**Background**

We supply steering units to a large maker of 1/10 scale radio-controlled cars. Its buyers reopen prices every year and expect about 3% off each time. They want a low-profile digital steering servo with metal gears for a car whose body shell sits low. We plan 20,000 a year.

**Goals**

- Turn the horn through 180 degrees on command.
- Stall torque of 1.77 N m at 7.4 V, and 0.4 N m for long periods.
- 60 degrees in 0.08 s or less at 7.4 V, unloaded.
- Bear 2.45 N m at the output, as 122 N on a 20 mm horn at the shaft's end, without breaking.
- Lost motion at the horn of 1 degree at most.
- With power off, the wheels can be turned by hand. Turning or stalling past the commanded travel does no harm.
- A hobby shop can reach worn gears with a screwdriver.
- Factory cost of 16 euros or less.

**Constraints**

- The body sits between two separate posts, 41 mm apart, in a bay 20.5 mm wide. The posts are screwed to the servo before it goes into the car.
- At one short end the post is cut away for the lead, 8 mm wide and up to 6 mm above the servo's underside.
- Height of 31 mm at most, without the shaft end. Mass of 55 g at most, with lead.
- Mounting: M3 screws in rubber bushes of 4.4 mm, on a pattern of 48.5 x 10 mm. The shaft stands on the centre line, 11 mm from the pattern's middle toward the lead.
- Horn: 25-tooth spline, 5.9 mm across, with at least 3 mm of full spline and an M3 screw.
- Supply of 5.0 to 8.4 V. The lead is 300 mm long, with a three-way plug at 2.54 mm pitch, good for 3 A and peaks of 6 A. Commands are pulses of 700 to 2300 microseconds.
- Track dust and grit must stay out of the gears.

## Design

## What the horn asks of the motor

I take a coreless motor of 15 x 17 mm: 25,000 rpm free and 15.5 mN m at stall. Lead, bridge and shunt add 0.11 ohm to a winding of about 1.35 ohm, so 14.3 mN m is left at 7.4 V.

I assume 0.73 efficiency over five meshes.

- Torque needs a ratio of at least 1.77 / (0.0143 x 0.73) = 170.
- Speed, 60 degrees in 0.08 s or 125 rpm, allows at most 25,000 / 125 = 200.

The window is narrow. I settle on 172, near its fast end.

## Getting under 31 mm

The motor stands upright at one end, with its pinion on top. The large output gear sits beside the motor, not above it, and the small wheels lead from one down to the other. The cover's highest face, a ring round the shaft, lies at 28.9 mm.

| Choice | Taken | Also weighed | Why it loses |
|---|---|---|---|
| Place of the output gear | beside the motor | above the motor's tower | rises at least 6.5 mm, to 35.4 mm |
| Lower output bearing | inside the gear's underside | under the gear | adds its 3.5 mm width: 32.4 mm |
| Upper output bearing | rubber-sealed, 4 mm wide | open, 3 mm wide | saves 1 mm of height, but fine dust passes it |
| Reduction | spur gears | self-locking worm | wheels can't be turned by hand |
| Case | glass-filled nylon | aluminium, same shape | about 13 g of case doubles: 62 g |
| Four intermediate wheels | brass | hardened steel | hardening each wheel works against the cost aim |

## Five meshes in a zigzag

All meshes share module 0.3 and 20 degrees. From the motor on they are 10/29, 19/29, 10/28, 12/32 and 10/52, which multiply to 172. The axles zigzag across the case.

At 2.45 N m the last mesh carries 2.45 / 0.0078 = 314 N, so it gets a 5 mm face and steel on both sides. The fourth wheel carries 2.45 / 5.2 / 0.0048 = 98 N on 2.2 mm of brass. I estimate 290 MPa at its tooth roots against a yield of 310, still to be tested.

Each brass wheel is pressed over the turned-down teeth of a steel pinion. In wheels 1 and 2 these teeth bite into a plain bore. Wheels 3 and 4 carry more torque, so their bores are splined.

Pinions 1 to 3 turn on fixed hardened pins of 1.5, 1.2 and 1.5 mm. Pinion 4 has a root diameter of 2.49 mm. A 1.5 mm pin would leave under 0.5 mm beneath its teeth, so it is solid with its own journals and turns in two brass bushes.

## Holding the output shaft

The last mesh pushes with 314 / cos 20 = 334 N. The horn adds 122 N at the shaft's end. With both acting the worst way:

- lower bearing: (334 x 8.6 + 122 x 7.1) / 9.45 = 396 N, on a 618/6 of a make rated 440 N static; some makers list less
- upper bearing: (122 x 16.55 + 334 x 0.85) / 9.45 = 244 N, on a rubber-sealed MR126 rated 295 N

The lower bearing runs on a hollow boss of the middle case. The boss's bore also centres the position sensor, so sensor and shaft share one axis.

## Nylon that keeps gear centres

In four of the five meshes the teeth are thinned by 0.02 mm together. That allows the centres to close by 0.02 / (2 x tan 20) = 0.027 mm, while a moulding scatters by about 0.1 mm. The case is therefore moulded with stock at the pin holes, the motor's centring hole, bearing and bush seats and the register between middle case and top cover. These are milled in one set-up per piece. The register has 0.02 mm of play.

## Stops and position

A 5 kilohm potentiometer reads the output. Its wiper goes straight to the controller's converter, with no magnet or sensor chip, which serves the cost aim. A moulded key joins it to the gear one way only.

The controller's program, still to be written, must keep to 90 degrees each way. At 95 degrees a 2.5 mm pin in the shaft's collar meets a lug in the top cover, 15 degrees before the sensor's 220 degree track ends.

## Current, heat and wires

Stall takes 8.4 / 1.46 = 5.8 A at the highest supply. A comparator ends each pulse at 6 A, the plug's peak. For long loads the program must fall back to 1.3 A, where the winding loses 1.3² x 1.35 = 2.3 W.

The board lies under the deck, on ledges and two pegs, with a foam pad squeezed by 29% below it. Three lead cores, two motor wires and three sensor pins are soldered from the open side. No wire crosses a moving joint. A grommet fills the lead's notch.

## Pieces and how they are made

At 20,000 a year moulds pay for the case, and hobbing from bar suits the gears.

| Piece | Material | Process | What it asks of the shape |
|---|---|---|---|
| Top, middle and bottom case | PA6-GF30 | injection moulded; upper two milled at the seats | 1 degree of outside draft |
| Output gear | stainless 420 | turned, broached, hobbed, hardened, ground | spline grooves run out into the journal |
| Pinions 1 to 3 | stainless 420 | turned, bore sized, hobbed, hardened, hub ground | teeth cut along the full length |
| Pinion 4 | stainless 420 | turned, hobbed, hardened, ground | journals thinner than the tooth roots |
| Wheels 1 and 2, motor pinion | brass C360 | turned, hobbed | chamfer at the bore |
| Wheels 3 and 4 | brass C360 | turned, broached, hobbed | through splines |
| Bushes | brass C360 | turned, reamed | one holding |
| Sensor key | PA6 | injection moulded | crush ribs |
| Grommet | TPE | injection moulded | slide for the lead's slot |
| Pad | foam | die-cut | flat |
| Control board | FR4 | etched, placed, reflowed | notches at two case screws |

Motor, potentiometer, ball bearings, dowel pins, screws and the lead with its plug are bought.

## Assembly and service

1. The motor, with its pinion on, goes into the tower from below; two M1.6 screws hold it from above.
2. The sensor is screwed under the deck. The lower bush and three pins go in from above.
3. The output gear, with stop pin, key and lower bearing, drops on its boss. Gears 4, 3, 1 and 2 follow, with grease.
4. The top cover, with its bush and bearing, closes the train.
5. Board, grommet, pad and bottom cover go on from below, then four long screws that clamp all three case pieces.

For service, with the horn off, those four screws free the top cover and the gears lift out. The board stays soldered.

## Check against the brief

| Target | Verdict |
|---|---|
| 180 degrees | stops at 95 each way leave room for it; the commanded 90 each way depends on the controller's program, to be tested |
| 1.77 N m at 7.4 V | 1.8 N m calculated; under 2% margin on an assumed efficiency, to be tested; below 0.72 the ratio must rise |
| 0.4 N m for long | 0.45 N m calculated; the winding's heat in the closed case has to be worked out and tested |
| 60 degrees in 0.08 s | 0.07 s at the motor's free speed; to be tested with gear friction and the run-up from rest |
| Bear 2.45 N m and 122 N | not shown: bearings within rating if the lower one is of a make rated 440 N, which the parts list must name; brass teeth close to yield, to be tested, and wheel 4 needs a wider face or steel if they bend |
| Lost motion of 1 degree | about 0.5 estimated; to be tested |
| Turned by hand, no harm past travel | no brake or worm, but the effort by hand has to be measured; stop lugs to be worked out for the 2.0 N m stall at 8.4 V, and tested |
| Gears reached with a screwdriver | met: four screws, once the horn is off |
| Bay of 41 x 20.5 mm | met: 40.4 x 20 |
| Lead cut-out of 8 x 6 mm | met: grommet 7 wide, up to 5.3 above the underside |
| Height of 31 mm | met: 28.9 |
| Mass of 55 g | met: 49.5 |
| Mounting pattern and shaft position | met: 4.4 mm holes on 48.5 x 10, shaft on the centre line, 11 toward the lead |
| Spline and horn screw | met: 3.4 mm of full spline, M3 |
| Supply, plug, lead and pulses | met: 5.0 to 8.4 V, plug at 2.54 mm for 3 A and 6 A peaks, lead of 300 mm; pulses and current limits depend on the controller's program, to be tested |
| Dust | the upper bearing's rubber seal closes the way in through the 0.15 mm gap round the shaft, where fine dust would pass an open bearing; the lead has a grommet, and the seams are lapped and clamped, but have no gasket, which must be added if they leak; seal, seams and the seal's drag, which comes off the thin torque margin, to be tested |
| 16 euros | not costed, nor is the yearly 3% off; brass wheels, moulded case and potentiometer serve it, but quotes are needed |

Weak spots that stay open:

- The brass flanks of wheels 3 and 4 bear 590 MPa at 0.45 N m and 1,250 at the 2.0 N m stall. They bed in under load and are the wearing parts. The buyer has yet to say how long they must last; an endurance run then decides between brass and steel.
- The stop lugs are meant for a turn by hand or a stall, not a blow at full speed. They must be thickened unless a sum of the blow's energy clears them.
- The bores of pinions 1 to 3 and the stop pin's hole are sized before hardening. The first lot must be gauged and its pressing force checked.
- The motor's protection in a long stall depends on the controller's program, which is still to be written and must be proven before release.

design.py (build123d, millimetres) builds the pieces and their assembly, and ends with product, the parts list, where each made piece names the folder of its shop programs. Its other words: bodies: what moves as one, the first standing still; joins: how the copies of a body hold; joints: a tree, each at 0 in the pose drawn; stops: copies that meet at the end of a range; couples: gears, screws, belts and cables; cables: drawn only; order: each copy with the way it comes from, and how far; show: about six seconds of the product at work; stands: false if it is held, hung or bolted down; mounted: what a wall, door or bench holds; yearly: how many are made in a year; spec: the ratings, loads, sizes and flows of such a product; drives: what moves each axis; tools: tool points with their payload. Part 1 of 2:

FILE: design.py
"""Low-profile digital servo: coreless motor, five spur meshes, 180 degrees, 1.77 N m at 7.4 V."""
import math
from collections import namedtuple

from build123d import *


# Sizes are in the servo's own frame: X along the case (lead at -X), Y across it, Z up the shaft from the underside.

# Case
LENGTH, WIDTH, HEIGHT = 40.4, 20, 28.9
CORNER, CORNER_R = 1, 1.4  # the upright edges are chamfered on the middle case and rounded on the covers
DRAFT = 1
ROOM_DRAFT = 0.6  # of the gear room's walls
LOWER_SEAM, UPPER_SEAM = 4.8, 13.5
SCREW_X, SCREW_Y = 17.8, 7.6
SCREW_D, SCREW_LENGTH = 1.7, 18
SCREW_HEAD_D, SCREW_HEAD, SCREW_CLEAR, SCREW_PILOT = 3.2, 1.4, 2, 1.4
SCREW_BOSS_R, PILOT_TOP = 1.9, 22
LEAD_IN, SMALL_LEAD_IN, EDGE = 0.3, 0.2, 0.1  # chamfers
FIT, GAP = 0.1, 0.2  # play a side where mouldings locate, and where pieces only pass
DRILL_POINT = 118
SUNK = 0.1  # how far a boss or rib runs into the wall that carries it

# Bottom cover
FLOOR, WALL = 1.2, 1.3
LIP, LIP_HEIGHT = 0.6, 0.8  # half-lap between middle case and bottom cover
HEAD_RECESS_D, HEAD_SEAT = 3.4, 1.6
HEAD_BOSS_R = 2.75
BOTTOM_CHAMFER, FLOOR_R = 0.4, 0.4
DIMPLE_D, DIMPLE_DEPTH = 1.4, 0.3

# Middle case
DECK_UNDER = 12.7
PLINTH, DECK = 14.1, 14.5
PLINTH_INSET, PLINTH_R, PLINTH_LEAD_IN = 0.9, 1.3, 0.15  # the top cover's register; both halves of it are milled with the axles' seats
DECK_INSET, DECK_CORNER = 1.1, 5.6  # the corners clear the top cover's screw bosses
TOWER_TOP, TOWER_INSET = 21.3, 1.2
TOWER_NOSE, TOWER_SIDE = 1.9, 6.5  # X of the tower's round front, and where its flat sides begin
SCALLOP_R, WINDOW = 3, 2.6
BAY_END, TUBE_R = 5, 8.6  # room for board and sensor, and the motor's tube within it
LEDGE, LEDGE_WIDTH, LEDGE_X, SIDE_LEDGE = 1, 1.6, -7.3, 1.6
PEG_D, PEG = 1.2, 0.9  # pegs that locate the board and clock motor and sensor
POST_R, RIB = 1.7, 1
RIB_HEIGHT, RIB_RUN, RIB_ANGLE = 1.5, 4.5, -60
WEB = 1.4

# Top cover
EAR_UNDER, EAR_THICK, EAR_TIP, EAR_R = 18.2, 2.5, 27.2, 2
EAR_TIP_WIDTH = 19.2
MOUNT_X, MOUNT_Y, MOUNT_D, MOUNT_SLOT = 48.5, 10, 4.4, 2.6  # standard-size servo mount, 48.5 x 10
GUSSET, GUSSET_TOP, GUSSET_END = 1.2, 23.6, 25.8
SHOULDER, SHOULDER_R, NOSE_R = 25.3, 0.5, 1.5
EAR_BLEND, RAMP_BLEND = 0.5, 1
ROOF, ROOF_WIDTH, ROOF_SLOPE, ROOF_EDGE_R = 27.6, 17.2, 12, 0.6
RAMP_FOOT, RAMP_TOP = 16.2, 14.1
DOME_R, RING_R = 8.9, (7.6, 7)  # the rings roof the upper bearing, which stands higher than the gear roof
LABEL_FROM, LABEL_TO, LABEL_WIDTH, LABEL_DEPTH = 1.6, 12, 12.8, 0.15
GATE_MARK_X, GATE_MARK_D, GATE_MARK_DEPTH = 3.4, 0.9, 0.25
SHAFT_HOLE = 6.3
SKIRT, SHOULDER_UNDER, CEILING = 1, 24.2, 26.3
ATTIC_SIDE, ATTIC_FROM, ATTIC_END, ATTIC_SLOPE = 8.1, -4.5, 14.6, 20  # room under the raised roof
SEAT_R = 7.1  # outside of the bearing seat
LUG_FROM, LUG_TO, LUG_WIDTH, LUG_LOW = 6.15, 9.5, 4, 20.2  # stop lugs, from the output's axis; the upper bearing passes between them
LUG_ROOF_R, LUG_WALL_R = 2.2, 1  # roots of each lug's struck face, above the stop pin and beyond its end

# Gear train, from the motor on
BACKLASH = 0.01  # taken off each gear's teeth
STRETCH = 0.02  # more off those of wheel 1, whose thin rim grows as it is pressed on
Gear = namedtuple("Gear", "teeth shift backlash", defaults=[BACKLASH])
PRESSURE_ANGLE = 20
MODULE = 0.3  # the finest hob; all five meshes share it
# The shifts keep small pinions free of undercut and thick over their bores; only wheels with strength to spare are shifted inward.
PINIONS = [Gear(10, 0.35), Gear(19, 0), Gear(10, 0.45), Gear(12, 0.5), Gear(10, 0.4)]
WHEELS = [Gear(29, -0.35, BACKLASH + STRETCH), Gear(29, 0), Gear(28, 0), Gear(32, 0), Gear(52, -0.4)]
MOTOR_X, OUTPUT_X = 10.5, -11
GEAR_1_ANGLE, GEAR_2_ANGLE, GEAR_4_ANGLE = 136, 260, 22  # seen from the motor, from gear 1 and from the output
END_FLOAT = 0.05  # at each end of a gear, between milled faces
GEAR_PLAY = 0.02  # of each compound gear, on its pin or in its bushes; the bores are sized soft, and the air quench moves them by 0.1%, or 0.002
BORE_PLAY, SLIP, BEARING_FIT = 0.03, 0.02, 0.01
PRESS, BITE, SHAFT_PRESS = 0.03, 0.05, 0.015  # interference of a plain seat, of steel teeth in a brass bore, and on the motor's shaft
SPLINED, HUB_SPLINE = (3, 4), 0.15  # wheels whose bores are splined, and the height of the splines

# Compound gears: Z of the pinion's ends and of the wheel's faces, the wheel's bore, and the pin's diameter, length and Z of its foot.
Stage = namedtuple("Stage", "low high wheel_low wheel_high hub pin pin_length pin_foot")
STAGES = {
    1: Stage(22.4, 24.7, 22.4, 23.2, 5.4, 1.5, 5, 20.8),  # hub
    2: Stage(22.3, 24.7, 23.8, 24.7, 3, 1.2, 5, 20.8),
    3: Stage(19.9, 23.6, 22.4, 23.6, 3.5, 1.5, 10, 16),
    4: Stage(14.7, 22.2, 20, 22.2, 3.4, 2, 14.6, 11.8),
}
ON_PINS = (1, 2, 3)  # pinion 4 is too small for a bore: it is cut on its own pin, which turns in two bushes
BUSH_D, BUSH_LENGTH, BUSH_PRESS, BUSH_BOSS_R = 3, 3, 0.03, 2.4
PIN_BOSS_WALL, PIN_HEADROOM = 0.8, 0.15

# Output gear
GEAR_LOW, GEAR_HIGH = 14.8, 19.8
COLLAR_D, COLLAR_TOP = 7, 23.8
SPLINE_TEETH, SPLINE_D, SPLINE_ROOT_D = 25, 5.9, 5.3  # 25T servo spline, 90 degree grooves
SPLINE_RUN_OUT = 0.8
SPLINE_LOW, SHAFT_TOP, SHAFT_CHAMFER = 29.2, 33, 0.4
HORN_THREAD, HORN_THREAD_DEPTH, HORN_DRILL, HORN_DRILL_DEPTH = 3, 6, 2.5, 7.5  # M3 horn screw
Bearing = namedtuple("Bearing", "name d width")
BEARING_BORE = 6
UPPER = Bearing("MR126-2RS", 12, 4)  # rubber-sealed against dust, so 1 mm wider than the open one
LOWER = Bearing("618/6", 13, 3.5)
BEARING_LOW, RACE, BEARING_EDGE = 14.7, 0.6, 0.15
SHOULDER_LAND, RELIEF = 0.7, 0.2  # keep each shoulder on one ring
KEY_D, KEY_TIP, KEY_THICK, SOCKET_TOP, CHIP_ROOM = 4, 2.6, 1.4, 19.8, 0.4  # round with one corner, so it fits one way
KEY_RIB_R, KEY_CRUSH, KEY_RIB_OFFSET = 0.4, 0.1, 0.9  # crush ribs, and how far each stands out of its face
INDEX_D, INDEX_RADIUS, INDEX_ANGLE = 1.2, 4.3, 235  # empty hole in the gear's face, by which neutral is set
INDEX_DEPTH = 0.6
STOP_D, STOP_LENGTH, STOP_REACH, STOP_Z, STOP_PRESS = 2.5, 8, 7.8, 22, 0.015  # stop pin, pressed into the collar; at neutral it points to -X
STOP_DRILL = 2.3  # its hole is drilled and reamed before the air quench
TRAVEL, STOP = 90, 95  # each way: what the controller commands, and where the stop pin meets a lug

# Motor
MOTOR_D, MOTOR_FACE = 15, 20
MOTOR_LENGTH, MOTOR_CAP = 17, 1.2
MOTOR_BOSS_D, MOTOR_BOSS, MOTOR_BUSH_D, MOTOR_SHAFT = 5.5, 1.4, 4.2, 1.5
MOTOR_PINION_LOW, MOTOR_PINION_HIGH = 21.6, 23.4
MOTOR_SCREW_Y, MOTOR_SCREW_D, MOTOR_SCREW_LENGTH, MOTOR_HEAD_D, MOTOR_HEAD = 5, 1.6, 3, 3, 0.9
MOTOR_SCREW_CLEAR, MOTOR_THREAD_DEPTH, MOTOR_SCREW_SINK = 1.8, 2.5, 0.1
MOTOR_PEG_X = 5  # hole in the motor's face that clocks it
TAG_X, TAG_Y, TAG = -2.5, 5.5, (1.6, 0.3, 1.4)  # solder tags on the end cap

# Position sensor
POT_SIDE, POT_R, POT_BACK, POT_LOW, POT_HIGH = 10, 1, 1.2, 8.5, 12.5
POT_BUSH_D, POT_BUSH, POT_SHAFT, POT_FLAT = 3.5, 3, 2, 0.5  # the shaft's one flat lies 0.5 from its axis
POT_SCREW_Y, POT_SCREW_LENGTH, POT_BOSS_R, POT_PILOT_TOP = 6.9, 4.5, 1.7, 13.6
POT_LUG, POT_LUG_WIDTH = 0.8, 3
POT_PEG = (-3.5, -3.5)
POT_PIN_X, POT_PITCH, POT_PIN_D, POT_PIN_OUT = 3, 2.54, 0.6, 0.6  # its pins pass through the board

# Lead and grommet
LEAD_Z, CORE_D, LEAD_LENGTH = 3.4, 1.3, 300
LEAD_LEAN, LEAD_RISE, LEAD_LOOP, LEAD_BEND = 11, 76, 28, 18
GROMMET_BASE, GROMMET_FOOT, GROMMET_TIP = (7, 3.8), (6.4, 3.2), (5.2, 2.6)
GROMMET_NECK, GROMMET_NOTCH = (5.8, 3.2), (5.4, 2.8)  # the notch squeezes the neck's wall by 21%, so it grips the lead
GROMMET_BLOCK, GROMMET_OUT, GROMMET_FLANGE, GROMMET_R, GROMMET_EDGE_R = 1.2, 4.8, 0.8, 0.4, 0.25
PLUG, PLUG_PITCH, PLUG_KEY = (14, 7.9, 2.6), 2.54, 0.6  # JR-type servo plug
PLUG_ENTRY, PLUG_SOCKET, PLUG_LATCH = (2.6, 1.5), (7, 1), (2.6, 1.2, 0.3)

# Board and pad
BOARD_FROM, BOARD_TO, BOARD_WIDTH, BOARD_THICK = -17.9, 1.7, 17, 1
BOARD_NOTCH_X, BOARD_NOTCH_Y, BOARD_R = -15.5, 5.3, 0.8
LEAD_PAD_X, LEAD_PAD_PITCH = -14.6, 1.9
MOTOR_PAD_X, MOTOR_PAD_Y, MOTOR_WIRE = 0.2, 5.2, 0.9
WIRE_HOLE, POT_PIN_HOLE = 1, 0.8
PAD, PAD_R, PAD_X = (7, 14, 4), 1, -7.5  # squeezed by 29%, it keeps the board on its ledges

# Worked out from the sizes above
LEAN = math.tan(math.radians(DRAFT))
PRESSURE = math.radians(PRESSURE_ANGLE)
EAR_TOP = EAR_UNDER + EAR_THICK
JOURNAL, GEAR_SEAT, COVER_SEAT = BEARING_BORE - BEARING_FIT, LOWER.d - BEARING_FIT, UPPER.d - PRESS
GEAR_RELIEF_D, COVER_RELIEF_D = LOWER.d - 2 * SHOULDER_LAND, UPPER.d - 2 * SHOULDER_LAND
SEAT_TOP = COLLAR_TOP + 2 * END_FLOAT + UPPER.width
RECESS_TOP = BEARING_LOW + LOWER.width
KEY_LOW = SOCKET_TOP - KEY_THICK
BOARD_LOW = LEAD_Z + CORE_D / 2
BOARD_HIGH = BOARD_LOW + BOARD_THICK
LOWER_BUSH, UPPER_BUSH = STAGES[4].low - END_FLOAT - BUSH_LENGTH, STAGES[4].high + END_FLOAT
CASE_SCREWS = [(sx * SCREW_X, sy * SCREW_Y) for sx in (-1, 1) for sy in (-1, 1)]
MOTOR_SCREWS = [(MOTOR_X, side * MOTOR_SCREW_Y) for side in (-1, 1)]
POT_SCREWS = [(OUTPUT_X, side * POT_SCREW_Y) for side in (-1, 1)]
BOARD_PEGS = [(LEDGE_X, side * BOARD_WIDTH / 2) for side in (-1, 1)]
LEAD_PADS = [(LEAD_PAD_X, k * LEAD_PAD_PITCH) for k in (1, 0, -1)]
MOTOR_PADS = [(MOTOR_PAD_X, k * MOTOR_PAD_Y) for k in (1, -1)]
POT_PADS = [(OUTPUT_X + POT_PIN_X, k * POT_PITCH) for k in (1, 0, -1)]
POT_PEG_AT = (OUTPUT_X + POT_PEG[0], POT_PEG[1])
ON_BASE = (Align.CENTER, Align.CENTER, Align.MIN)
HANGING = (Align.CENTER, Align.CENTER, Align.MAX)


def polar(radius, angle, about=(0, 0)):
    return about[0] + radius * math.cos(math.radians(angle)), about[1] + radius * math.sin(math.radians(angle))


def heading(a, b):
    return math.degrees(math.atan2(b[1] - a[1], b[0] - a[0]))


def between(a, to_a, b, to_b):
    """The point at those distances from a and b, on the left of the way from a to b."""
    span = math.dist(a, b)
    return polar(to_a, heading(a, b) + math.degrees(math.acos((to_a**2 + span**2 - to_b**2) / (2 * to_a * span))), a)


def involute(angle):
    return math.tan(angle) - angle


def centre_distance(pinion, wheel):
    """Of two shifted gears, by their working pressure angle."""
    teeth, working = pinion.teeth + wheel.teeth, PRESSURE
    wanted = involute(PRESSURE) + 2 * math.tan(PRESSURE) * (pinion.shift + wheel.shift) / teeth
    for _ in range(5):
        working += (wanted - involute(working)) / math.tan(working) ** 2
    return MODULE * teeth / 2 * math.cos(PRESSURE) / math.cos(working)


# Axles 0 (motor) to 5 (output)
CENTRES = [centre_distance(p, w) for p, w in zip(PINIONS, WHEELS)]
AXLES = {0: (MOTOR_X, 0), 5: (OUTPUT_X, 0)}
AXLES[1] = polar(CENTRES[0], GEAR_1_ANGLE, AXLES[0])
AXLES[2] = polar(CENTRES[1], GEAR_2_ANGLE, AXLES[1])
AXLES[4] = polar(CENTRES[4], GEAR_4_ANGLE, AXLES[5])
AXLES[3] = between(AXLES[2], CENTRES[2], AXLES[4], CENTRES[3])
MOTOR_AT, OUTPUT_AT = AXLES[0], AXLES[5]


def tip_d(gear):
    return MODULE * (gear.teeth + 2 + 2 * gear.shift)


def gear_turn(n):
    """The turn of the gears on axle n that sets a tooth of the pinion in a gap of the next wheel."""
    if n == 5:
        return 0
    way = heading(AXLES[n], AXLES[n + 1])
    return (way - (gear_turn(n + 1) + 180 / WHEELS[n].teeth - way - 180) * WHEELS[n].teeth / PINIONS[n].teeth) % 360


def base_r(gear):
    return MODULE * gear.teeth / 2 * math.cos(PRESSURE)


def half_tooth(gear, radius):
    """Half the angle that a tooth takes at that radius."""
    roll = math.acos(min(1, base_r(gear) / radius))
    tooth = MODULE * (math.pi / 2 + 2 * gear.shift * math.tan(PRESSURE)) - gear.backlash
    return math.degrees(tooth / (MODULE * gear.teeth) + involute(PRESSURE) - involute(roll))


def tooth_gaps(gear):
    """All the gaps of an involute gear whose first tooth points along +X."""
    tip = tip_d(gear) / 2
    root = tip - 2.25 * MODULE
    start = max(base_r(gear), root)
    middle = 180 / gear.teeth

    def flank_point(radius, side):
        return polar(radius, middle + side * (middle - half_tooth(gear, radius)))

    with BuildSketch() as gap:
        with BuildLine():
            for side in (-1, 1):
                flank = [flank_point(r, side) for r in (start, 0.6 * start + 0.4 * tip, tip + 0.01)]
                ThreePointArc(*flank)
                Line(flank[-1], polar(tip + MODULE, middle))
                if root < start:
                    Line(flank_point(root, side), flank[0])
            Line(flank_point(root, -1), flank_point(root, 1))
        make_face()
    with BuildSketch() as gaps:
        with PolarLocations(0, gear.teeth):
            add(gap.sketch)
    return gaps.sketch


def half_section(points):
    """A closed outline of (radius, z) points, ready to be revolved about Z."""
    with BuildSketch(Plane.XZ) as section:
        Polygon(*points, align=None)
    return section.sketch


def up(z):
    return Plane.XY.offset(z)


def down(z):
    return Plane((0, 0, z), x_dir=(1, 0, 0), z_dir=(0, 0, -1))


def plan(plane, inset=0):
    """The case's outline with its chamfered corners."""
    with BuildSketch(plane) as outline:
        Rectangle(LENGTH - 2 * inset, WIDTH - 2 * inset)
        chamfer(outline.vertices(), CORNER - inset * (2 - math.sqrt(2)))
    return outline.sketch


def cover_plan(plane):
    with BuildSketch(plane) as outline:
        RectangleRounded(LENGTH, WIDTH, CORNER_R)
    return outline.sketch


def register_corner(play):
    """The plinth's corners are the rounder, so that only the straight sides locate."""
    return PLINTH_R + (FIT if play > 0 else 0)


def register(plane, play=0):
    """The outline of the step in the top cover or, less its play, of the plinth that fits it."""
    with BuildSketch(plane) as outline:
        RectangleRounded(LENGTH - 2 * PLINTH_INSET - play, WIDTH - 2 * PLINTH_INSET - play, register_corner(play))
    return outline.sketch


def room(plane, inset, boss_r):
    """The inside of a case piece, with a screw boss standing in each corner."""
    with BuildSketch(plane) as outline:
        Rectangle(LENGTH - 2 * inset, WIDTH - 2 * inset)
        for x, y in CASE_SCREWS:
            with Locations((x + math.copysign(boss_r, x), y + math.copysign(boss_r, y))):
                RectangleRounded(4 * boss_r, 4 * boss_r, boss_r, mode=Mode.SUBTRACT)
    return outline.sketch


def hollow(outline, depth):
    """A drafted pocket from its mouth, with a rounded floor."""
    with BuildPart(mode=Mode.PRIVATE) as pocket:
        extrude(outline, depth, taper=DRAFT)
        floor = pocket.faces().sort_by(Axis((0, 0, 0), outline.face().normal_at()))[-1]
        fillet(floor.edges(), FLOOR_R)
    return pocket.part


def stud(at, radius, tip, root):
    """A drafted round boss or core pin, of that radius at its tip."""
    with BuildPart(mode=Mode.PRIVATE) as cone:
        with Locations(up(root) if tip > root else down(root)):
            Cone(radius + abs(tip - root) * LEAN, radius, abs(tip - root), align=ON_BASE)
    return cone.part.moved(Location(at))


def bore(at, d, mouth, floor, lead_in=0):
    """A straight hole from its mouth to its floor, with a chamfer at the mouth."""
    way = math.copysign(1, floor - mouth)
    entry = [(d / 2 + lead_in, mouth), (d / 2, mouth + way * lead_in)] if lead_in else [(d / 2, mouth)]
    with BuildPart(mode=Mode.PRIVATE) as hole:
        revolve(half_section([(0, mouth), *entry, (d / 2, floor), (0, floor)]), Axis.Z)
    return hole.part.moved(Location(at))


def peg(at, root, way):
    """A locating peg with a chamfered tip; way is 1 upward and -1 downward."""
    r, tip = PEG_D / 2, root + way * PEG
    with BuildPart(mode=Mode.PRIVATE) as stub:
        revolve(half_section([(0, root), (r, root), (r, tip - way * SMALL_LEAD_IN), (r - SMALL_LEAD_IN, tip), (0, tip)]), Axis.Z)
    return stub.part.moved(Location(at))


def pin_boss_r(n):
    return STAGES[n].pin / 2 + PIN_BOSS_WALL


def pin_top(n):
    return STAGES[n].pin_foot + STAGES[n].pin_length


def wheel_room(n, top, root):
    """What the wheel of gear n needs round it, with draft."""
    return stud(AXLES[n], tip_d(WHEELS[n - 1]) / 2 + GAP, top, root)


def cove(corner, rise, radius, width):
    """A blend across the case, in the corner (x, z) between a level face and one that climbs from it at the angle `rise` from +X."""
    along = radius / math.tan(math.radians(rise / 2))
    foot, crest = polar(along, 0, corner), polar(along, rise, corner)
    with BuildPart(mode=Mode.PRIVATE) as blend:
        with BuildSketch(Plane.XZ):
            with BuildLine():
                Polyline(crest, polar(-SUNK, rise / 2, corner), foot)
                RadiusArc(foot, crest, radius)
            make_face()
        extrude(amount=width / 2, both=True)
    return blend.part


def raised_roof():
    """The top cover's gear roof with its ramp, and the dome round the output."""
    rise = ROOF - SHOULDER
    slope = rise * math.tan(math.radians(ROOF_SLOPE))
    with BuildPart(mode=Mode.PRIVATE) as roof:
        for z, end, width in ((SHOULDER, RAMP_FOOT, ROOF_WIDTH), (ROOF, RAMP_TOP, ROOF_WIDTH - 2 * slope)):
            with BuildSketch(up(z)):
                with Locations(OUTPUT_AT):
                    Rectangle(end - OUTPUT_X, width, align=(Align.MIN, Align.CENTER))
        loft(ruled=True)
        fillet([e for e in roof.edges() if e.center().Z > SHOULDER + EDGE and e.center().X > OUTPUT_X + EDGE], ROOF_EDGE_R)
    with BuildPart(mode=Mode.PRIVATE) as dome:
        with Locations((*OUTPUT_AT, SHOULDER - SHOULDER_R)):
            Cone(DOME_R, DOME_R - slope * (1 + SHOULDER_R / rise), rise + SHOULDER_R, align=ON_BASE)
        fillet(dome.edges().sort_by(Axis.Z)[-1], ROOF_EDGE_R)
    return [roof.part, dome.part]


def attic(more=0):
    """The room under the raised roof."""
    with BuildPart(mode=Mode.PRIVATE) as space:
        for z in (SHOULDER_UNDER, CEILING + more):
            less = (z - SHOULDER_UNDER) * math.tan(math.radians(ATTIC_SLOPE)) - more
            with BuildSketch(up(z)):
                with Locations(((ATTIC_FROM + ATTIC_END) / 2, 0)):
                    Rectangle(ATTIC_END - ATTIC_FROM - 2 * less, 2 * (ATTIC_SIDE - less))
        loft(ruled=True)
    return space.part


def stop_lugs():
    """Two blocks between the bearing seat and the side walls. The stop pin lies flat against each, between the blends at its roots."""
    face = STOP_D / 2 + (STOP_Z - LUG_LOW) * LEAN
    root = face - (SHOULDER_UNDER - LUG_LOW) * LEAN
    at_stop, on_wall = Location(OUTPUT_AT, 180 - STOP), (OUTPUT_X + face, WIDTH / 2 - SKIRT)
    with BuildPart(mode=Mode.PRIVATE) as lugs:
        with BuildSketch(up(LUG_LOW)) as foot:
            with Locations(at_stop * Pos(LUG_FROM, -face)):
                Rectangle(LUG_TO - LUG_FROM, LUG_WIDTH, align=(Align.MIN, Align.MAX))
            with Locations(on_wall):
                Rectangle(LUG_WIDTH, SKIRT / 2, align=(Align.CENTER, Align.MIN))
            fillet(foot.vertices().sort_by_distance(on_wall)[0], LUG_WALL_R)
        extrude(amount=SHOULDER_UNDER + SUNK - LUG_LOW, taper=-DRAFT)
        with Locations(at_stop * Pos((LUG_FROM + LUG_TO) / 2, -root, SHOULDER_UNDER) * Rot(180, 0, -90)):
            add(cove((0, 0), 90 + DRAFT, LUG_ROOF_R, LUG_TO - LUG_FROM))
        mirror(about=Plane.XZ)
        add(stud(OUTPUT_AT, COVER_SEAT / 2 + LEAD_IN, COLLAR_TOP, LUG_LOW), mode=Mode.SUBTRACT)
        add(wheel_room(4, STAGES[4].wheel_high + GAP, LUG_LOW), mode=Mode.SUBTRACT)
    return lugs.part


def bush_boss():
    """The top cover's boss for the upper bush, ribbed to the wall and cut back to clear wheel 3."""
    low = UPPER_BUSH + GAP
    with BuildPart(mode=Mode.PRIVATE) as boss:
        add(stud(AXLES[4], BUSH_BOSS_R, low, CEILING + SUNK))
        for root, tip, reach in ((SHOULDER_UNDER + SUNK, low + GAP, WIDTH / 2 - SKIRT + SUNK), (CEILING + SUNK, SHOULDER_UNDER, ATTIC_SIDE + SUNK)):
            with BuildSketch(up(tip)):
                with Locations(AXLES[4]):
                    Rectangle(RIB, reach - AXLES[4][1], align=(Align.CENTER, Align.MIN))
            extrude(amount=root - tip, taper=-DRAFT)
        add(wheel_room(3, STAGES[3].wheel_high + GAP, low), mode=Mode.SUBTRACT)
    return boss.part


def make_top_cover():
    with BuildPart() as cover:
        # Outside: the mould parts at the ears' underside
        extrude(cover_plan(up(EAR_UNDER)), SHOULDER - EAR_UNDER, taper=DRAFT)
        fillet(cover.edges().group_by(Axis.Z)[-1], SHOULDER_R)
        nose = LENGTH / 2 - (SHOULDER - NOSE_R - EAR_UNDER) * LEAN + FIT / 2
        with BuildSketch(Plane.XZ):
            with Locations((nose - NOSE_R, SHOULDER + FIT / 2 - NOSE_R)):
                Rectangle(2 * NOSE_R, 2 * NOSE_R, align=Align.MIN)
                Circle(NOSE_R, mode=Mode.SUBTRACT)
        extrude(amount=WIDTH, both=True, mode=Mode.SUBTRACT)
        extrude(cover_plan(down(EAR_UNDER)), EAR_UNDER - UPPER_SEAM, taper=DRAFT)
        add(raised_roof())
        add(cove((RAMP_FOOT, SHOULDER), heading((RAMP_FOOT, SHOULDER), (RAMP_TOP, ROOF)), RAMP_BLEND, ROOF_WIDTH - 2 * ROOF_EDGE_R))
        for k, radius in enumerate(RING_R, 1):
            with Locations((*OUTPUT_AT, ROOF)):
                rise = k * (HEIGHT - ROOF) / len(RING_R)
                Cone(radius, radius - rise * LEAN, rise, align=ON_BASE)
        with Locations(((LABEL_FROM + LABEL_TO) / 2, 0, ROOF)):
            Box(LABEL_TO - LABEL_FROM, LABEL_WIDTH, LABEL_DEPTH, align=HANGING, mode=Mode.SUBTRACT)
        add(bore((GATE_MARK_X, 0), GATE_MARK_D, ROOF - LABEL_DEPTH, ROOF - LABEL_DEPTH - GATE_MARK_DEPTH, SMALL_LEAD_IN), mode=Mode.SUBTRACT)

        # Mounting ears with their gussets and open holes
        with BuildSketch(up(EAR_UNDER)) as ears:
            root = LENGTH / 2 - CORNER_R
            Polygon((-EAR_TIP, -EAR_TIP_WIDTH / 2), (-root, -WIDTH / 2), (root, -WIDTH / 2), (EAR_TIP, -EAR_TIP_WIDTH / 2),
                    (EAR_TIP, EAR_TIP_WIDTH / 2), (root, WIDTH / 2), (-root, WIDTH / 2), (-EAR_TIP, EAR_TIP_WIDTH / 2), align=None)
            fillet([v for v in ears.vertices() if abs(v.X) > LENGTH / 2], EAR_R)
        extrude(amount=EAR_THICK, taper=DRAFT)
        with BuildSketch(Plane.XZ):
            wall = LENGTH / 2 - (GUSSET_TOP - EAR_UNDER) * LEAN - SUNK
            Polygon((-GUSSET_END, EAR_TOP), (GUSSET_END, EAR_TOP), (wall, GUSSET_TOP), (-wall, GUSSET_TOP), align=None)
        extrude(amount=GUSSET / 2, both=True)
        with PolarLocations(0, 2):
            add(cove((LENGTH / 2 - EAR_THICK * LEAN, EAR_TOP), 90 + DRAFT, EAR_BLEND, WIDTH - 2 * CORNER_R))
        with BuildSketch(up(EAR_UNDER)):
            with GridLocations(MOUNT_X, MOUNT_Y, 2, 2):
                Circle(MOUNT_D / 2)
            with GridLocations(MOUNT_X + MOUNT_D, MOUNT_Y, 2, 2):
                Rectangle(MOUNT_D, MOUNT_SLOT)
        extrude(amount=EAR_THICK, mode=Mode.SUBTRACT)

        # Inside: the step over the plinth, the gear room and the room under the roof
        extrude(register(up(UPPER_SEAM)), PLINTH - UPPER_SEAM, mode=Mode.SUBTRACT)
        less = (SHOULDER_UNDER - PLINTH) * math.tan(math.radians(ROOM_DRAFT))
        loft([room(up(PLINTH), SKIRT, SCREW_BOSS_R), room(up(SHOULDER_UNDER), SKIRT + less, SCREW_BOSS_R + less)], ruled=True, mode=Mode.SUBTRACT)
        add(attic(), mode=Mode.SUBTRACT)

        # Stop lugs and bearing seat
        add(stop_lugs())
        add(stud(OUTPUT_AT, SEAT_R, COLLAR_TOP, CEILING + SUNK))
        add(bore(OUTPUT_AT, COVER_SEAT, COLLAR_TOP, SEAT_TOP, LEAD_IN), mode=Mode.SUBTRACT)
        add(bore(OUTPUT_AT, COVER_RELIEF_D, SEAT_TOP, SEAT_TOP + RELIEF), mode=Mode.SUBTRACT)
        add(bore(OUTPUT_AT, SHAFT_HOLE, SEAT_TOP, HEIGHT), mode=Mode.SUBTRACT)

        # Seat of the upper bush, and pin bosses; that of gear 3 is cut back to clear wheel 2
        add(bush_boss())
        add(bore(AXLES[4], BUSH_D, UPPER_BUSH + GAP, UPPER_BUSH + BUSH_LENGTH, SMALL_LEAD_IN), mode=Mode.SUBTRACT)
        add(bore(AXLES[4], STAGES[4].pin + 2 * GAP, UPPER_BUSH + BUSH_LENGTH, pin_top(4) + GAP), mode=Mode.SUBTRACT)
        for n in ON_PINS:
            add(stud(AXLES[n], pin_boss_r(n), STAGES[n].high + END_FLOAT, CEILING + SUNK))
        with Locations(Location((*AXLES[3], STAGES[2].high + GAP), heading(AXLES[3], AXLES[2]))):
            Box(POST_R, 2 * POST_R, STAGES[2].high + GAP - STAGES[3].high, align=(Align.MIN, Align.CENTER, Align.MAX), mode=Mode.SUBTRACT)
        for n in ON_PINS:
            add(bore(AXLES[n], STAGES[n].pin, STAGES[n].high + END_FLOAT, pin_top(n) + PIN_HEADROOM, SMALL_LEAD_IN), mode=Mode.SUBTRACT)
        for at in CASE_SCREWS:
            add(bore(at, SCREW_PILOT, PLINTH, PILOT_TOP, LEAD_IN), mode=Mode.SUBTRACT)
    return cover.part


def motor_tower():
    """The middle case's tower, scalloped round the top cover's screw bosses."""
    end, side = LENGTH / 2 - TOWER_INSET, WIDTH / 2 - TOWER_INSET
    with BuildPart(mode=Mode.PRIVATE) as tower:
        with BuildSketch(up(PLINTH)):
            with BuildLine():
                Polyline((TOWER_SIDE, -side), (end, -side), (end, side), (TOWER_SIDE, side))
                ThreePointArc((TOWER_SIDE, side), (TOWER_NOSE, 0), (TOWER_SIDE, -side))
            make_face()
        extrude(amount=TOWER_TOP - PLINTH, taper=DRAFT)
        add([stud(at, SCALLOP_R, PLINTH, TOWER_TOP) for at in CASE_SCREWS[2:]], mode=Mode.SUBTRACT)
        add(wheel_room(4, STAGES[4].wheel_low - GAP, TOWER_TOP), mode=Mode.SUBTRACT)
    return tower.part


def motor_pocket():
    """The motor's bore, with a groove toward each corner that opens the window in the scallop."""
    with BuildPart(mode=Mode.PRIVATE) as pocket:
        add(stud(MOTOR_AT, MOTOR_D / 2 + FIT, MOTOR_FACE, LOWER_SEAM - LIP_HEIGHT))
        for at in CASE_SCREWS[2:]:
            reach = math.dist(MOTOR_AT, at) - SCALLOP_R + WINDOW / 4
            with BuildSketch(up(LOWER_SEAM - LIP_HEIGHT)):
                with Locations(Location(MOTOR_AT, heading(MOTOR_AT, at))):
                    Rectangle(reach, WINDOW + 2 * (MOTOR_FACE - LOWER_SEAM) * LEAN, align=(Align.MIN, Align.CENTER))
            extrude(amount=MOTOR_FACE - LOWER_SEAM + LIP_HEIGHT, taper=DRAFT)
    return pocket.part


def make_middle_case():
    lip_low = LOWER_SEAM - LIP_HEIGHT
    inner_x, inner_y = LENGTH / 2 - WALL, WIDTH / 2 - WALL
    with BuildPart() as case:
        # Walls, lip, plinth and deck
        extrude(plan(up(LOWER_SEAM)), UPPER_SEAM - LOWER_SEAM, taper=DRAFT)
        extrude(plan(down(LOWER_SEAM), WALL - LIP), LIP_HEIGHT)
        extrude(register(up(UPPER_SEAM), SLIP), PLINTH - UPPER_SEAM)
        chamfer(case.edges().group_by(Axis.Z)[-1], PLINTH_LEAD_IN)
        with BuildSketch(up(PLINTH)) as deck:
            Rectangle(LENGTH - 2 * DECK_INSET, WIDTH - 2 * DECK_INSET)
            chamfer(deck.vertices(), DECK_CORNER)
        extrude(amount=DECK - PLINTH)
        add(motor_tower())

        # Bay for the board and the sensor
        with BuildSketch(up(lip_low), mode=Mode.PRIVATE) as bay:
            add(room(Plane.XY, WALL, SCREW_BOSS_R))
            with Locations((BAY_END, 0)):
                Rectangle(LENGTH, WIDTH, align=(Align.MIN, Align.CENTER), mode=Mode.SUBTRACT)
            with Locations(MOTOR_AT):
                Circle(TUBE_R, mode=Mode.SUBTRACT)
        add(hollow(bay.sketch, DECK_UNDER - lip_low), mode=Mode.SUBTRACT)
        add(motor_pocket(), mode=Mode.SUBTRACT)
        with Locations((-inner_x, 0, lip_low)):
            Box(2 * WALL, GROMMET_BASE[0] + GAP, LIP_HEIGHT, align=ON_BASE, mode=Mode.SUBTRACT)

        # Ledges and pegs for the board, and bosses for the sensor's screws and for the lower bush
        with BuildSketch(down(DECK_UNDER)):
            for x, wide, reach in ((LEDGE_X, LEDGE_WIDTH, SIDE_LEDGE), (SCREW_BOSS_R - SCREW_X, 2 * LEDGE, LEDGE)):
                with Locations((x, inner_y - (reach - LEDGE) / 2), (x, (reach - LEDGE) / 2 - inner_y)):
                    Rectangle(wide, reach + LEDGE)
            with Locations((MOTOR_X - TUBE_R, 0)):
                Rectangle(2 * (LEDGE - SUNK), LEDGE_WIDTH)
        extrude(amount=DECK_UNDER - BOARD_HIGH, taper=DRAFT)
        add([peg(at, BOARD_HIGH, -1) for at in BOARD_PEGS])
        with BuildSketch(down(DECK_UNDER)):
            with Locations((OUTPUT_X, inner_y), (OUTPUT_X, -inner_y)):
                Rectangle(POT_BOSS_R, 2 * LEDGE)
        extrude(amount=DECK_UNDER - POT_LOW - POT_LUG, taper=DRAFT)
        add([stud(at, POT_BOSS_R, POT_LOW + POT_LUG, DECK_UNDER) for at in POT_SCREWS])
        for at in POT_SCREWS:
            add(bore(at, SCREW_PILOT, POT_LOW + POT_LUG, POT_PILOT_TOP, SMALL_LEAD_IN), mode=Mode.SUBTRACT)
        add(stud(AXLES[4], BUSH_BOSS_R, LOWER_BUSH - PIN_BOSS_WALL, DECK_UNDER))
        add(bore(AXLES[4], BUSH_D, DECK, LOWER_BUSH, SMALL_LEAD_IN), mode=Mode.SUBTRACT)

        # Boss for the lower bearing; its bore centres the sensor, and a hole for its peg clocks it
        with Locations((*OUTPUT_AT, DECK)):
            Cylinder(COLLAR_D / 2, BEARING_LOW - DECK, align=ON_BASE)
            Cylinder(JOURNAL / 2, RECESS_TOP - DECK, align=ON_BASE)
        chamfer(case.edges(Select.LAST).filter_by(GeomType.CIRCLE).sort_by(Axis.Z)[-1], SMALL_LEAD_IN)
        add(bore(OUTPUT_AT, POT_BUSH_D, DECK_UNDER, RECESS_TOP, LEAD_IN), mode=Mode.SUBTRACT)
        add(bore(POT_PEG_AT, PEG_D + 2 * FIT, DECK_UNDER, POT_HIGH + PEG + GAP), mode=Mode.SUBTRACT)

        # Thrust bosses and pin holes; gear 3 stands on a ribbed post, which a web ties to the tower
        for n in ON_PINS:
            add(stud(AXLES[n], POST_R if n == 3 else pin_boss_r(n), STAGES[n].low - END_FLOAT, DECK if n == 3 else TOWER_TOP))
        with BuildSketch(Plane((*AXLES[3], DECK), x_dir=(*polar(1, RIB_ANGLE), 0), z_dir=(*polar(1, RIB_ANGLE - 90), 0))):
            Polygon((0, 0), (RIB_RUN, 0), (POST_R - SUNK, RIB_HEIGHT), (0, RIB_HEIGHT), align=None)
        extrude(amount=RIB / 2, both=True)
        with BuildSketch(up(DECK)):
            with Locations(Location(AXLES[3], heading(AXLES[3], MOTOR_AT))):
                Rectangle(math.dist(AXLES[3], MOTOR_AT) - MOTOR_D / 2 - WALL / 2, WEB, align=(Align.MIN, Align.CENTER))
        extrude(amount=STAGES[3].low - 2 * GAP - DECK, taper=DRAFT)
        for n in ON_PINS:
            add(bore(AXLES[n], STAGES[n].pin, STAGES[n].low - END_FLOAT, STAGES[n].pin_foot, SMALL_LEAD_IN), mode=Mode.SUBTRACT)

        # The motor's peg, and holes for its boss and screws and for the case screws
        add(peg((MOTOR_X + MOTOR_PEG_X, 0), MOTOR_FACE, -1))
        add(bore(MOTOR_AT, MOTOR_BOSS_D + SLIP, MOTOR_FACE, TOWER_TOP, SMALL_LEAD_IN), mode=Mode.SUBTRACT)
        cone = (MOTOR_HEAD_D - MOTOR_SCREW_CLEAR) / 2
        seat = TOWER_TOP - MOTOR_SCREW_SINK - MOTOR_HEAD + (MOTOR_HEAD_D - MOTOR_SCREW_D) / 2 + FIT
        for at in MOTOR_SCREWS:
            add(bore(at, MOTOR_HEAD_D + 2 * FIT, TOWER_TOP, seat), mode=Mode.SUBTRACT)
            add(bore(at, MOTOR_SCREW_CLEAR, seat, MOTOR_FACE, cone + FIT), mode=Mode.SUBTRACT)
        for at in CASE_SCREWS:
            add(stud(at, SCREW_CLEAR / 2, PLINTH, lip_low), mode=Mode.SUBTRACT)
    return case.part


def make_bottom_cover():
    with BuildPart() as cover:
        extrude(cover_plan(down(LOWER_SEAM)), LOWER_SEAM, taper=DRAFT)
        chamfer(cover.edges().group_by(Axis.Z)[0], BOTTOM_CHAMFER)
        extrude(plan(down(LOWER_SEAM), WALL - LIP - FIT), LIP_HEIGHT, mode=Mode.SUBTRACT)
        add(hollow(room(down(LOWER_SEAM - LIP_HEIGHT), WALL, HEAD_BOSS_R), LOWER_SEAM - LIP_HEIGHT - FLOOR), mode=Mode.SUBTRACT)
        with Locations((WALL - LENGTH / 2, 0, LOWER_SEAM)):
            Box(2 * WALL + GAP, *GROMMET_NOTCH, align=HANGING, mode=Mode.SUBTRACT)
        for at in CASE_SCREWS:
            add(stud(at, HEAD_RECESS_D / 2, HEAD_SEAT, 0), mode=Mode.SUBTRACT)
            add(bore(at, SCREW_CLEAR, HEAD_SEAT, LOWER_SEAM), mode=Mode.SUBTRACT)
        add(bore((0, 0), DIMPLE_D, 0, DIMPLE_DEPTH, SMALL_LEAD_IN), mode=Mode.SUBTRACT)
    return cover.part


def output_outline():
    """The turned outside of the output gear, (radius, z) from its underside to the spline's end."""
    rim, collar, journal, spline = tip_d(WHEELS[4]) / 2, COLLAR_D / 2, JOURNAL / 2, SPLINE_D / 2
    points = [(rim - EDGE, GEAR_LOW), (rim, GEAR_LOW + EDGE), (rim, GEAR_HIGH - EDGE), (rim - EDGE, GEAR_HIGH),
              (collar, GEAR_HIGH), (collar, COLLAR_TOP - EDGE), (collar - EDGE, COLLAR_TOP), (journal, COLLAR_TOP),
              (journal, SPLINE_LOW - SMALL_LEAD_IN), (spline, SPLINE_LOW), (spline, SHAFT_TOP - SHAFT_CHAMFER), (spline - SHAFT_CHAMFER, SHAFT_TOP)]
    return [(r, z - GEAR_LOW) for r, z in points]


def spline_groove():
    """One groove of the spline, on +X; it runs out into the journal."""
    depth = (BEARING_BORE - SPLINE_ROOT_D) / 2 + SLIP
    with BuildPart(mode=Mode.PRIVATE) as groove:
        for z, lift in ((SPLINE_LOW - SPLINE_RUN_OUT, depth), (SPLINE_LOW, 0), (SHAFT_TOP, 0)):
            root = SPLINE_ROOT_D / 2 + lift
            with BuildSketch(up(z - GEAR_LOW)):
                Polygon((root, 0), (root + depth, -depth), (root + depth, depth), align=None)
        loft(ruled=True)
    return groove.part


def key_outline(play=0):
    """The section of the sensor key's socket: a circle with one square corner, on +X."""
    r = (KEY_D - play) / 2
    with BuildSketch() as outline:
        Circle(r)
        Rectangle(r, r, rotation=-45, align=Align.MIN)
        Rectangle(2 * KEY_TIP - play, 2 * KEY_D, mode=Mode.INTERSECT)
    return outline.sketch


def make_output_gear():
    top = SHAFT_TOP - GEAR_LOW
    with BuildPart() as gear:
        revolve(half_section([(0, 0), *output_outline(), (0, top)]), Axis.Z)
        extrude(tooth_gaps(WHEELS[4]), GEAR_HIGH - GEAR_LOW, dir=(0, 0, 1), mode=Mode.SUBTRACT)
        groove = spline_groove()
        with PolarLocations(0, SPLINE_TEETH):
            add(groove, mode=Mode.SUBTRACT)
        add(bore((0, 0), HORN_THREAD, top, top - HORN_THREAD_DEPTH, SMALL_LEAD_IN), mode=Mode.SUBTRACT)
        add(bore((0, 0), HORN_DRILL, top, top - HORN_DRILL_DEPTH), mode=Mode.SUBTRACT)
        add(bore(polar(INDEX_RADIUS, INDEX_ANGLE), INDEX_D, GEAR_HIGH - GEAR_LOW, GEAR_HIGH - INDEX_DEPTH - GEAR_LOW), mode=Mode.SUBTRACT)

        # Hole of the stop pin, seat of the lower bearing and socket of the sensor key
        with Locations(Plane.YZ.offset(STOP_LENGTH - STOP_REACH)):
            with Locations((0, STOP_Z - GEAR_LOW)):
                hole_r, drill_r = (STOP_D - STOP_PRESS) / 2, STOP_DRILL / 2
                Cylinder(hole_r, STOP_LENGTH, align=HANGING, mode=Mode.SUBTRACT)
                Cone(drill_r, 0, drill_r / math.tan(math.radians(DRILL_POINT / 2)), align=ON_BASE, mode=Mode.SUBTRACT)
        add(bore((0, 0), GEAR_SEAT, 0, RECESS_TOP - GEAR_LOW, LEAD_IN), mode=Mode.SUBTRACT)
        add(bore((0, 0), GEAR_RELIEF_D, 0, RECESS_TOP + RELIEF - GEAR_LOW), mode=Mode.SUBTRACT)
        add(bore((0, 0), KEY_D, 0, SOCKET_TOP + CHIP_ROOM - GEAR_LOW), mode=Mode.SUBTRACT)
        extrude(key_outline(), SOCKET_TOP - GEAR_LOW, dir=(0, 0, 1), mode=Mode.SUBTRACT)
    return gear.part


def pinion_outline(n):
    """The turned outside of pinion n, (radius, z), hub end on top. The teeth of the hub are turned down to drive the wheel."""
    stage = STAGES[n]
    rim, hub = tip_d(PINIONS[n]) / 2, (stage.hub + (PRESS if n in SPLINED else BITE)) / 2
    length = stage.high - stage.low
    shoulder = length - (stage.wheel_high - stage.wheel_low)
    return [(rim - EDGE, 0), (rim, EDGE), (rim, shoulder), (hub, shoulder), (hub, length - EDGE), (hub - EDGE, length)]


def steel_pinion(n):
    outline = pinion_outline(n)
    length, hole = outline[-1][1], (STAGES[n].pin + GEAR_PLAY) / 2
    with BuildPart() as pinion:
        revolve(half_section([(hole, 0), *outline, (hole + EDGE, length), (hole, length - EDGE)]), Axis.Z)
        extrude(tooth_gaps(PINIONS[n]), length, dir=(0, 0, 1), mode=Mode.SUBTRACT)
    return pinion.part


def shaft_outline():
    """The turned outside of pinion 4 with its two journals, (radius, z) from the lower end."""
    stage = STAGES[4]
    journal, low, high, top = (stage.pin - GEAR_PLAY) / 2, stage.low - stage.pin_foot, stage.high - stage.pin_foot, stage.pin_length
    return [(journal - SMALL_LEAD_IN, 0), (journal, SMALL_LEAD_IN), (journal, low), *((r, z + low) for r, z in pinion_outline(4)),
            (journal, high), (journal, top - SMALL_LEAD_IN), (journal - SMALL_LEAD_IN, top)]


def spur_gear(gear, thick, hole):
    """A plain spur gear; its bore is chamfered on top, the side that is pressed on first."""
    with BuildPart() as wheel:
        Cylinder(tip_d(gear) / 2, thick, align=ON_BASE)
        add(bore((0, 0), hole, thick, 0, SMALL_LEAD_IN), mode=Mode.SUBTRACT)
        extrude(tooth_gaps(gear), thick, dir=(0, 0, 1), mode=Mode.SUBTRACT)
    return wheel.part


def brass_wheel(n):
    return spur_gear(WHEELS[n - 1], STAGES[n].wheel_high - STAGES[n].wheel_low, STAGES[n].hub)


def hub_grooves(n):
    """The grooves that take the turned-down teeth of pinion n, each as its points from one flank over the crown to the other."""
    gear, crown = PINIONS[n], STAGES[n].hub / 2
    steps = ((crown - HUB_SPLINE - SLIP, -1), (crown, -1), (crown, 0), (crown, 1), (crown - HUB_SPLINE - SLIP, 1))
    return [[polar(r, k * 360 / gear.teeth + side * half_tooth(gear, r)) for r, side in steps] for k in range(gear.teeth)]


def splined_wheel(n):
    """A brass wheel with more torque than the bite of the hub's teeth would carry, so its bore is splined."""
    thick, groove = STAGES[n].wheel_high - STAGES[n].wheel_low, hub_grooves(n)[0]
    with BuildSketch() as one:
        with BuildLine():
            ThreePointArc(*groove[1:4])
            Polyline(*groove[3:], (STAGES[n].hub / 4, 0), *groove[:2])
        make_face()
    with BuildPart() as wheel:
        add(spur_gear(WHEELS[n - 1], thick, STAGES[n].hub - 2 * HUB_SPLINE))
        with BuildSketch():
            with PolarLocations(0, PINIONS[n].teeth):
                add(one.sketch)
        extrude(amount=thick, mode=Mode.SUBTRACT)
    return wheel.part


def make_motor_pinion():
    return spur_gear(PINIONS[0], MOTOR_PINION_HIGH - MOTOR_PINION_LOW, MOTOR_SHAFT - SHAFT_PRESS)


def make_pinion_1():
    return steel_pinion(1)


def make_pinion_2():
    return steel_pinion(2)


def make_pinion_3():
    return steel_pinion(3)


def make_pinion_4():
    length = STAGES[4].pin_length
    with BuildPart() as pinion:
        revolve(half_section([(0, 0), *shaft_outline(), (0, length)]), Axis.Z)
        extrude(tooth_gaps(PINIONS[4]), length, dir=(0, 0, 1), mode=Mode.SUBTRACT)
    return pinion.part


def make_wheel_1():
    return brass_wheel(1)


def make_wheel_2():
    return brass_wheel(2)


def make_wheel_3():
    return splined_wheel(3)


def make_wheel_4():
    return splined_wheel(4)


def make_bush():
    """Its thrust face is on top; the other end is pressed in first."""
    with BuildPart() as bush:
        Cylinder((BUSH_D + BUSH_PRESS) / 2, BUSH_LENGTH, align=ON_BASE)
        chamfer(bush.edges().sort_by(Axis.Z)[0], SMALL_LEAD_IN)
        add(bore((0, 0), STAGES[4].pin, BUSH_LENGTH, 0, EDGE), mode=Mode.SUBTRACT)
    return bush.part


def blade(plane, play=0):
    """The section of the sensor shaft's end, a D with its flat on +X."""
    with BuildSketch(plane) as section:
        Circle((POT_SHAFT + play) / 2)
        with Locations((POT_FLAT + play / 2, 0)):
            Rectangle(POT_SHAFT, 2 * POT_SHAFT, align=(Align.MIN, Align.CENTER), mode=Mode.SUBTRACT)
    return section.sketch


def make_sensor_key():
    """It fits the gear and the sensor's shaft one way only. Crush ribs outside and inside leave it no play."""
    with BuildPart(mode=Mode.PRIVATE) as rib:
        Cylinder(KEY_RIB_R, KEY_THICK, align=ON_BASE)
        chamfer(rib.edges().sort_by(Axis.Z)[-1], SMALL_LEAD_IN)
    with BuildPart() as key:
        extrude(key_outline(-PRESS), KEY_THICK, dir=(0, 0, 1))
        extrude(blade(Plane.XY, FIT), KEY_THICK, dir=(0, 0, 1), mode=Mode.SUBTRACT)
        sunk = KEY_RIB_R - KEY_CRUSH
        for side in (-1, 1):
            back, flank = polar(KEY_D / 2 - sunk, side * 135), polar(KEY_D / 2 - sunk, side * 45)
            with Locations(back, polar(KEY_RIB_OFFSET, -side * 45, flank)):
                add(rib.part)
        with Locations(down(KEY_THICK)):
            with Locations((-POT_SHAFT / 2 - sunk, 0), *((POT_FLAT + sunk, side * KEY_RIB_OFFSET / 2) for side in (-1, 1))):
                add(rib.part)
    return key.part

def make_grommet():
    """Along Z, the way the lead leaves; Z = 0 is the outside of the case."""
    with BuildPart() as grommet:
        with BuildSketch():
            RectangleRounded(*GROMMET_BASE, GROMMET_R)
        extrude(amount=GROMMET_BLOCK)
        fillet(grommet.edges().group_by(Axis.Z)[-1], GROMMET_EDGE_R)
        with BuildSketch(up(GROMMET_BLOCK)):
            RectangleRounded(*GROMMET_FOOT, GROMMET_R)
        with BuildSketch(up(GROMMET_OUT)):
            RectangleRounded(*GROMMET_TIP, GROMMET_R)
        loft(ruled=True)
        fillet(grommet.edges().group_by(Axis.Z)[-1], GROMMET_EDGE_R)
        # Neck and inner flange
        Box(*GROMMET_NECK, WALL + FIT, align=HANGING)
        with Locations((0, 0, -WALL - FIT)):
            Box(GROMMET_BASE[0], GROMMET_NECK[1], GROMMET_FLANGE, align=HANGING)
        with BuildSketch():
            SlotOverall(3 * CORE_D, CORE_D)
        extrude(amount=GROMMET_OUT, both=True, mode=Mode.SUBTRACT)
    return grommet.part


def board_outline():
    """The board's corners; two are notched round the case screws."""
    half = [(BOARD_FROM, BOARD_NOTCH_Y), (BOARD_NOTCH_X, BOARD_NOTCH_Y), (BOARD_NOTCH_X, BOARD_WIDTH / 2), (BOARD_TO, BOARD_WIDTH / 2)]
    return half[::-1] + [(x, -y) for x, y in half]


def make_board():
    with BuildPart() as board:
        with BuildSketch() as outline:
            Polygon(*board_outline(), align=None)
            fillet(outline.vertices(), BOARD_R)
            for places, hole in ((BOARD_PEGS, PEG_D + FIT), (LEAD_PADS + MOTOR_PADS, WIRE_HOLE), (POT_PADS, POT_PIN_HOLE)):
                with Locations(places):
                    Circle(hole / 2, mode=Mode.SUBTRACT)
        extrude(amount=BOARD_THICK)
    return board.part


def make_pad():
    with BuildPart() as pad:
        with BuildSketch():
            RectangleRounded(*PAD[:2], PAD_R)
        extrude(amount=PAD[2])
    return pad.part


# Bought parts

def make_motor():
    """Can, end cap and tags of the coreless motor; Z = 0 is its mounting face."""
    with BuildPart() as motor:
        Cylinder(MOTOR_D / 2, MOTOR_LENGTH, align=HANGING)
        chamfer(motor.edges().filter_by(GeomType.CIRCLE), LEAD_IN)
        Cylinder(MOTOR_BOSS_D / 2, MOTOR_BOSS, align=ON_BASE)
        chamfer(motor.edges().sort_by(Axis.Z)[-1], EDGE)
        add(bore((0, 0), MOTOR_BUSH_D, MOTOR_BOSS, MOTOR_BOSS - GAP), mode=Mode.SUBTRACT)
        add(bore((0, 0), MOTOR_SHAFT + BORE_PLAY, MOTOR_BOSS, MOTOR_CAP - MOTOR_LENGTH), mode=Mode.SUBTRACT)
        add(bore((MOTOR_PEG_X, 0), PEG_D + 2 * FIT, 0, -PEG - GAP), mode=Mode.SUBTRACT)
        for side in (-1, 1):
            add(bore((0, side * MOTOR_SCREW_Y), MOTOR_SCREW_D, 0, -MOTOR_THREAD_DEPTH), mode=Mode.SUBTRACT)
            with Locations((TAG_X, side * TAG_Y, -MOTOR_LENGTH)):
                Box(*TAG, align=HANGING)
    return motor.part


def make_motor_rotor():
    with BuildPart() as rotor:
        with Locations((0, 0, MOTOR_PINION_HIGH - MOTOR_FACE)):
            Cylinder(MOTOR_SHAFT / 2, MOTOR_PINION_HIGH - MOTOR_FACE + MOTOR_LENGTH - MOTOR_CAP - END_FLOAT, align=HANGING)
        chamfer(rotor.edges().filter_by(GeomType.CIRCLE), EDGE)
    return rotor.part


def make_sensor():
    """Body, lugs, bush, peg and pins of the potentiometer; Z = 0 is its back."""
    thick = POT_HIGH - POT_LOW
    with BuildPart() as pot:
        with BuildSketch():
            RectangleRounded(POT_SIDE, POT_SIDE, POT_R)
        extrude(amount=thick)
        with BuildSketch():
            SlotCenterToCenter(2 * POT_SCREW_Y, POT_LUG_WIDTH, rotation=90)
            with GridLocations(0, 2 * POT_SCREW_Y, 1, 2):
                Circle(SCREW_CLEAR / 2 - FIT, mode=Mode.SUBTRACT)
        extrude(amount=POT_LUG)
        Cylinder((POT_BUSH_D - SLIP) / 2, thick + POT_BUSH, align=ON_BASE)
        chamfer(pot.edges().sort_by(Axis.Z)[-1], SMALL_LEAD_IN)
        add(peg(POT_PEG, thick, 1))
        add(bore((0, 0), POT_SHAFT + BORE_PLAY, thick + POT_BUSH, POT_BACK), mode=Mode.SUBTRACT)
        with Locations((POT_PIN_X, 0)):
            with GridLocations(0, POT_PITCH, 1, 3):
                Cylinder(POT_PIN_D / 2, POT_LOW - BOARD_LOW + POT_PIN_OUT, align=HANGING)
    return pot.part


def make_sensor_shaft():
    with BuildPart() as shaft:
        with Locations((0, 0, POT_BACK + END_FLOAT)):
            Cylinder(POT_SHAFT / 2, RECESS_TOP - POT_LOW - POT_BACK, align=ON_BASE)
        extrude(blade(up(RECESS_TOP - POT_LOW)), SOCKET_TOP - RECESS_TOP)
        chamfer(shaft.edges().group_by(Axis.Z)[-1], LEAD_IN)
    return shaft.part


def bearing_ring(inside, outside, width):
    with BuildPart() as ring:
        with BuildSketch(Plane.XZ) as section:
            with Locations((inside / 2, 0)):
                Rectangle((outside - inside) / 2, width, align=Align.MIN)
            chamfer(section.vertices(), BEARING_EDGE)
        revolve(axis=Axis.Z)
    return ring.part


def inner_ring(bearing):
    return bearing_ring(BEARING_BORE, BEARING_BORE + 2 * RACE, bearing.width)


def outer_ring(bearing):
    return bearing_ring(BEARING_BORE + 2 * RACE + BORE_PLAY, bearing.d, bearing.width)


def dowel(d, length):
    with BuildPart() as pin:
        Cylinder(d / 2, length, align=ON_BASE)
        chamfer(pin.edges().filter_by(GeomType.CIRCLE), d / 10)
    return pin.part


def cross_recess(top, across):
    with BuildPart(mode=Mode.PRIVATE) as recess:
        for turn in (0, 90):
            with BuildSketch(Plane.XZ.rotated((0, 0, turn))):
                Polygon((-across / 2, top), (-across / 8, top - across / 2), (across / 8, top - across / 2), (across / 2, top), align=None)
            extrude(amount=across / 9, both=True)
    return recess.part


def tapping_screw(length):
    """Pan head screw for plastics; Z = 0 is the underside of the head."""
    r, head_r, head = SCREW_D / 2, SCREW_HEAD_D / 2, SCREW_HEAD
    with BuildPart() as screw:
        revolve(half_section([(0, -length), (r / 5, -length), (r, 0.8 * SCREW_D - length), (r, 0), (head_r, 0), (head_r, head), (0, head)]), Axis.Z)
        fillet(screw.edges().sort_by(Axis.Z)[-1], 0.4 * head)
        add(cross_recess(head, SCREW_D), mode=Mode.SUBTRACT)
    return screw.part


def make_motor_screw():
    """ISO 7046 M1.6 x 3; Z = 0 is the top of the head."""
    r, head_r = MOTOR_SCREW_D / 2, MOTOR_HEAD_D / 2
    with BuildPart() as screw:
        revolve(half_section([(0, -MOTOR_SCREW_LENGTH), (r - SMALL_LEAD_IN, -MOTOR_SCREW_LENGTH), (r, SMALL_LEAD_IN - MOTOR_SCREW_LENGTH),
                              (r, -MOTOR_HEAD), (head_r, head_r - r - MOTOR_HEAD), (head_r, 0), (0, 0)]), Axis.Z)
        add(cross_recess(0, MOTOR_SCREW_D), mode=Mode.SUBTRACT)
    return screw.part


def make_plug():
    """Three sockets along +X; the two chamfers are its key."""
    long, wide, thick = PLUG
    with BuildPart() as plug:
        Box(long, wide, thick, align=(Align.MIN, Align.CENTER, Align.MIN))
        chamfer(plug.edges().filter_by(Axis.X).group_by(Axis.Z)[-1], PLUG_KEY)
        for x, (deep, side) in ((0, PLUG_ENTRY), (long, PLUG_SOCKET)):
            with Locations((x, 0, thick / 2)):
                with GridLocations(0, PLUG_PITCH, 1, 3):
                    Box(2 * deep, side, side, mode=Mode.SUBTRACT)
        with Locations((long / 2, 0, thick)):
            with GridLocations(0, PLUG_PITCH, 1, 3):
                Box(*PLUG_LATCH, align=HANGING, mode=Mode.SUBTRACT)
    return plug.part


SERVO = Plane((HEIGHT / 2, 0, EAR_TIP), x_dir=(0, 0, -1), z_dir=(-1, 0, 0)).location


def seat(at, z, turn=0, over=False):
    """A place in the servo's frame, turned about Z and, if over, upside down."""
    return SERVO * Pos(*at, z) * Rot(0, 0, turn) * Rot(180 * over, 0, 0)


def point(x, y, z):
    return list((SERVO * Pos(x, y, z)).position)


def way(x, y, z):
    return [-z, -y, -x]


def pinion_seat(n):
    stage = STAGES[n]
    hub_down = stage.wheel_low == stage.low
    return seat(AXLES[n], stage.high if hub_down else stage.low if n in ON_PINS else stage.pin_foot, gear_turn(n), hub_down)


def wheel_seat(n):
    stage = STAGES[n]
    hub_down = stage.wheel_low == stage.low
    return seat(AXLES[n], stage.wheel_low if hub_down else stage.wheel_high, gear_turn(n), not hub_down)


def pin(n):
    return seat(AXLES[n], STAGES[n].pin_foot) * dowel(STAGES[n].pin, STAGES[n].pin_length)
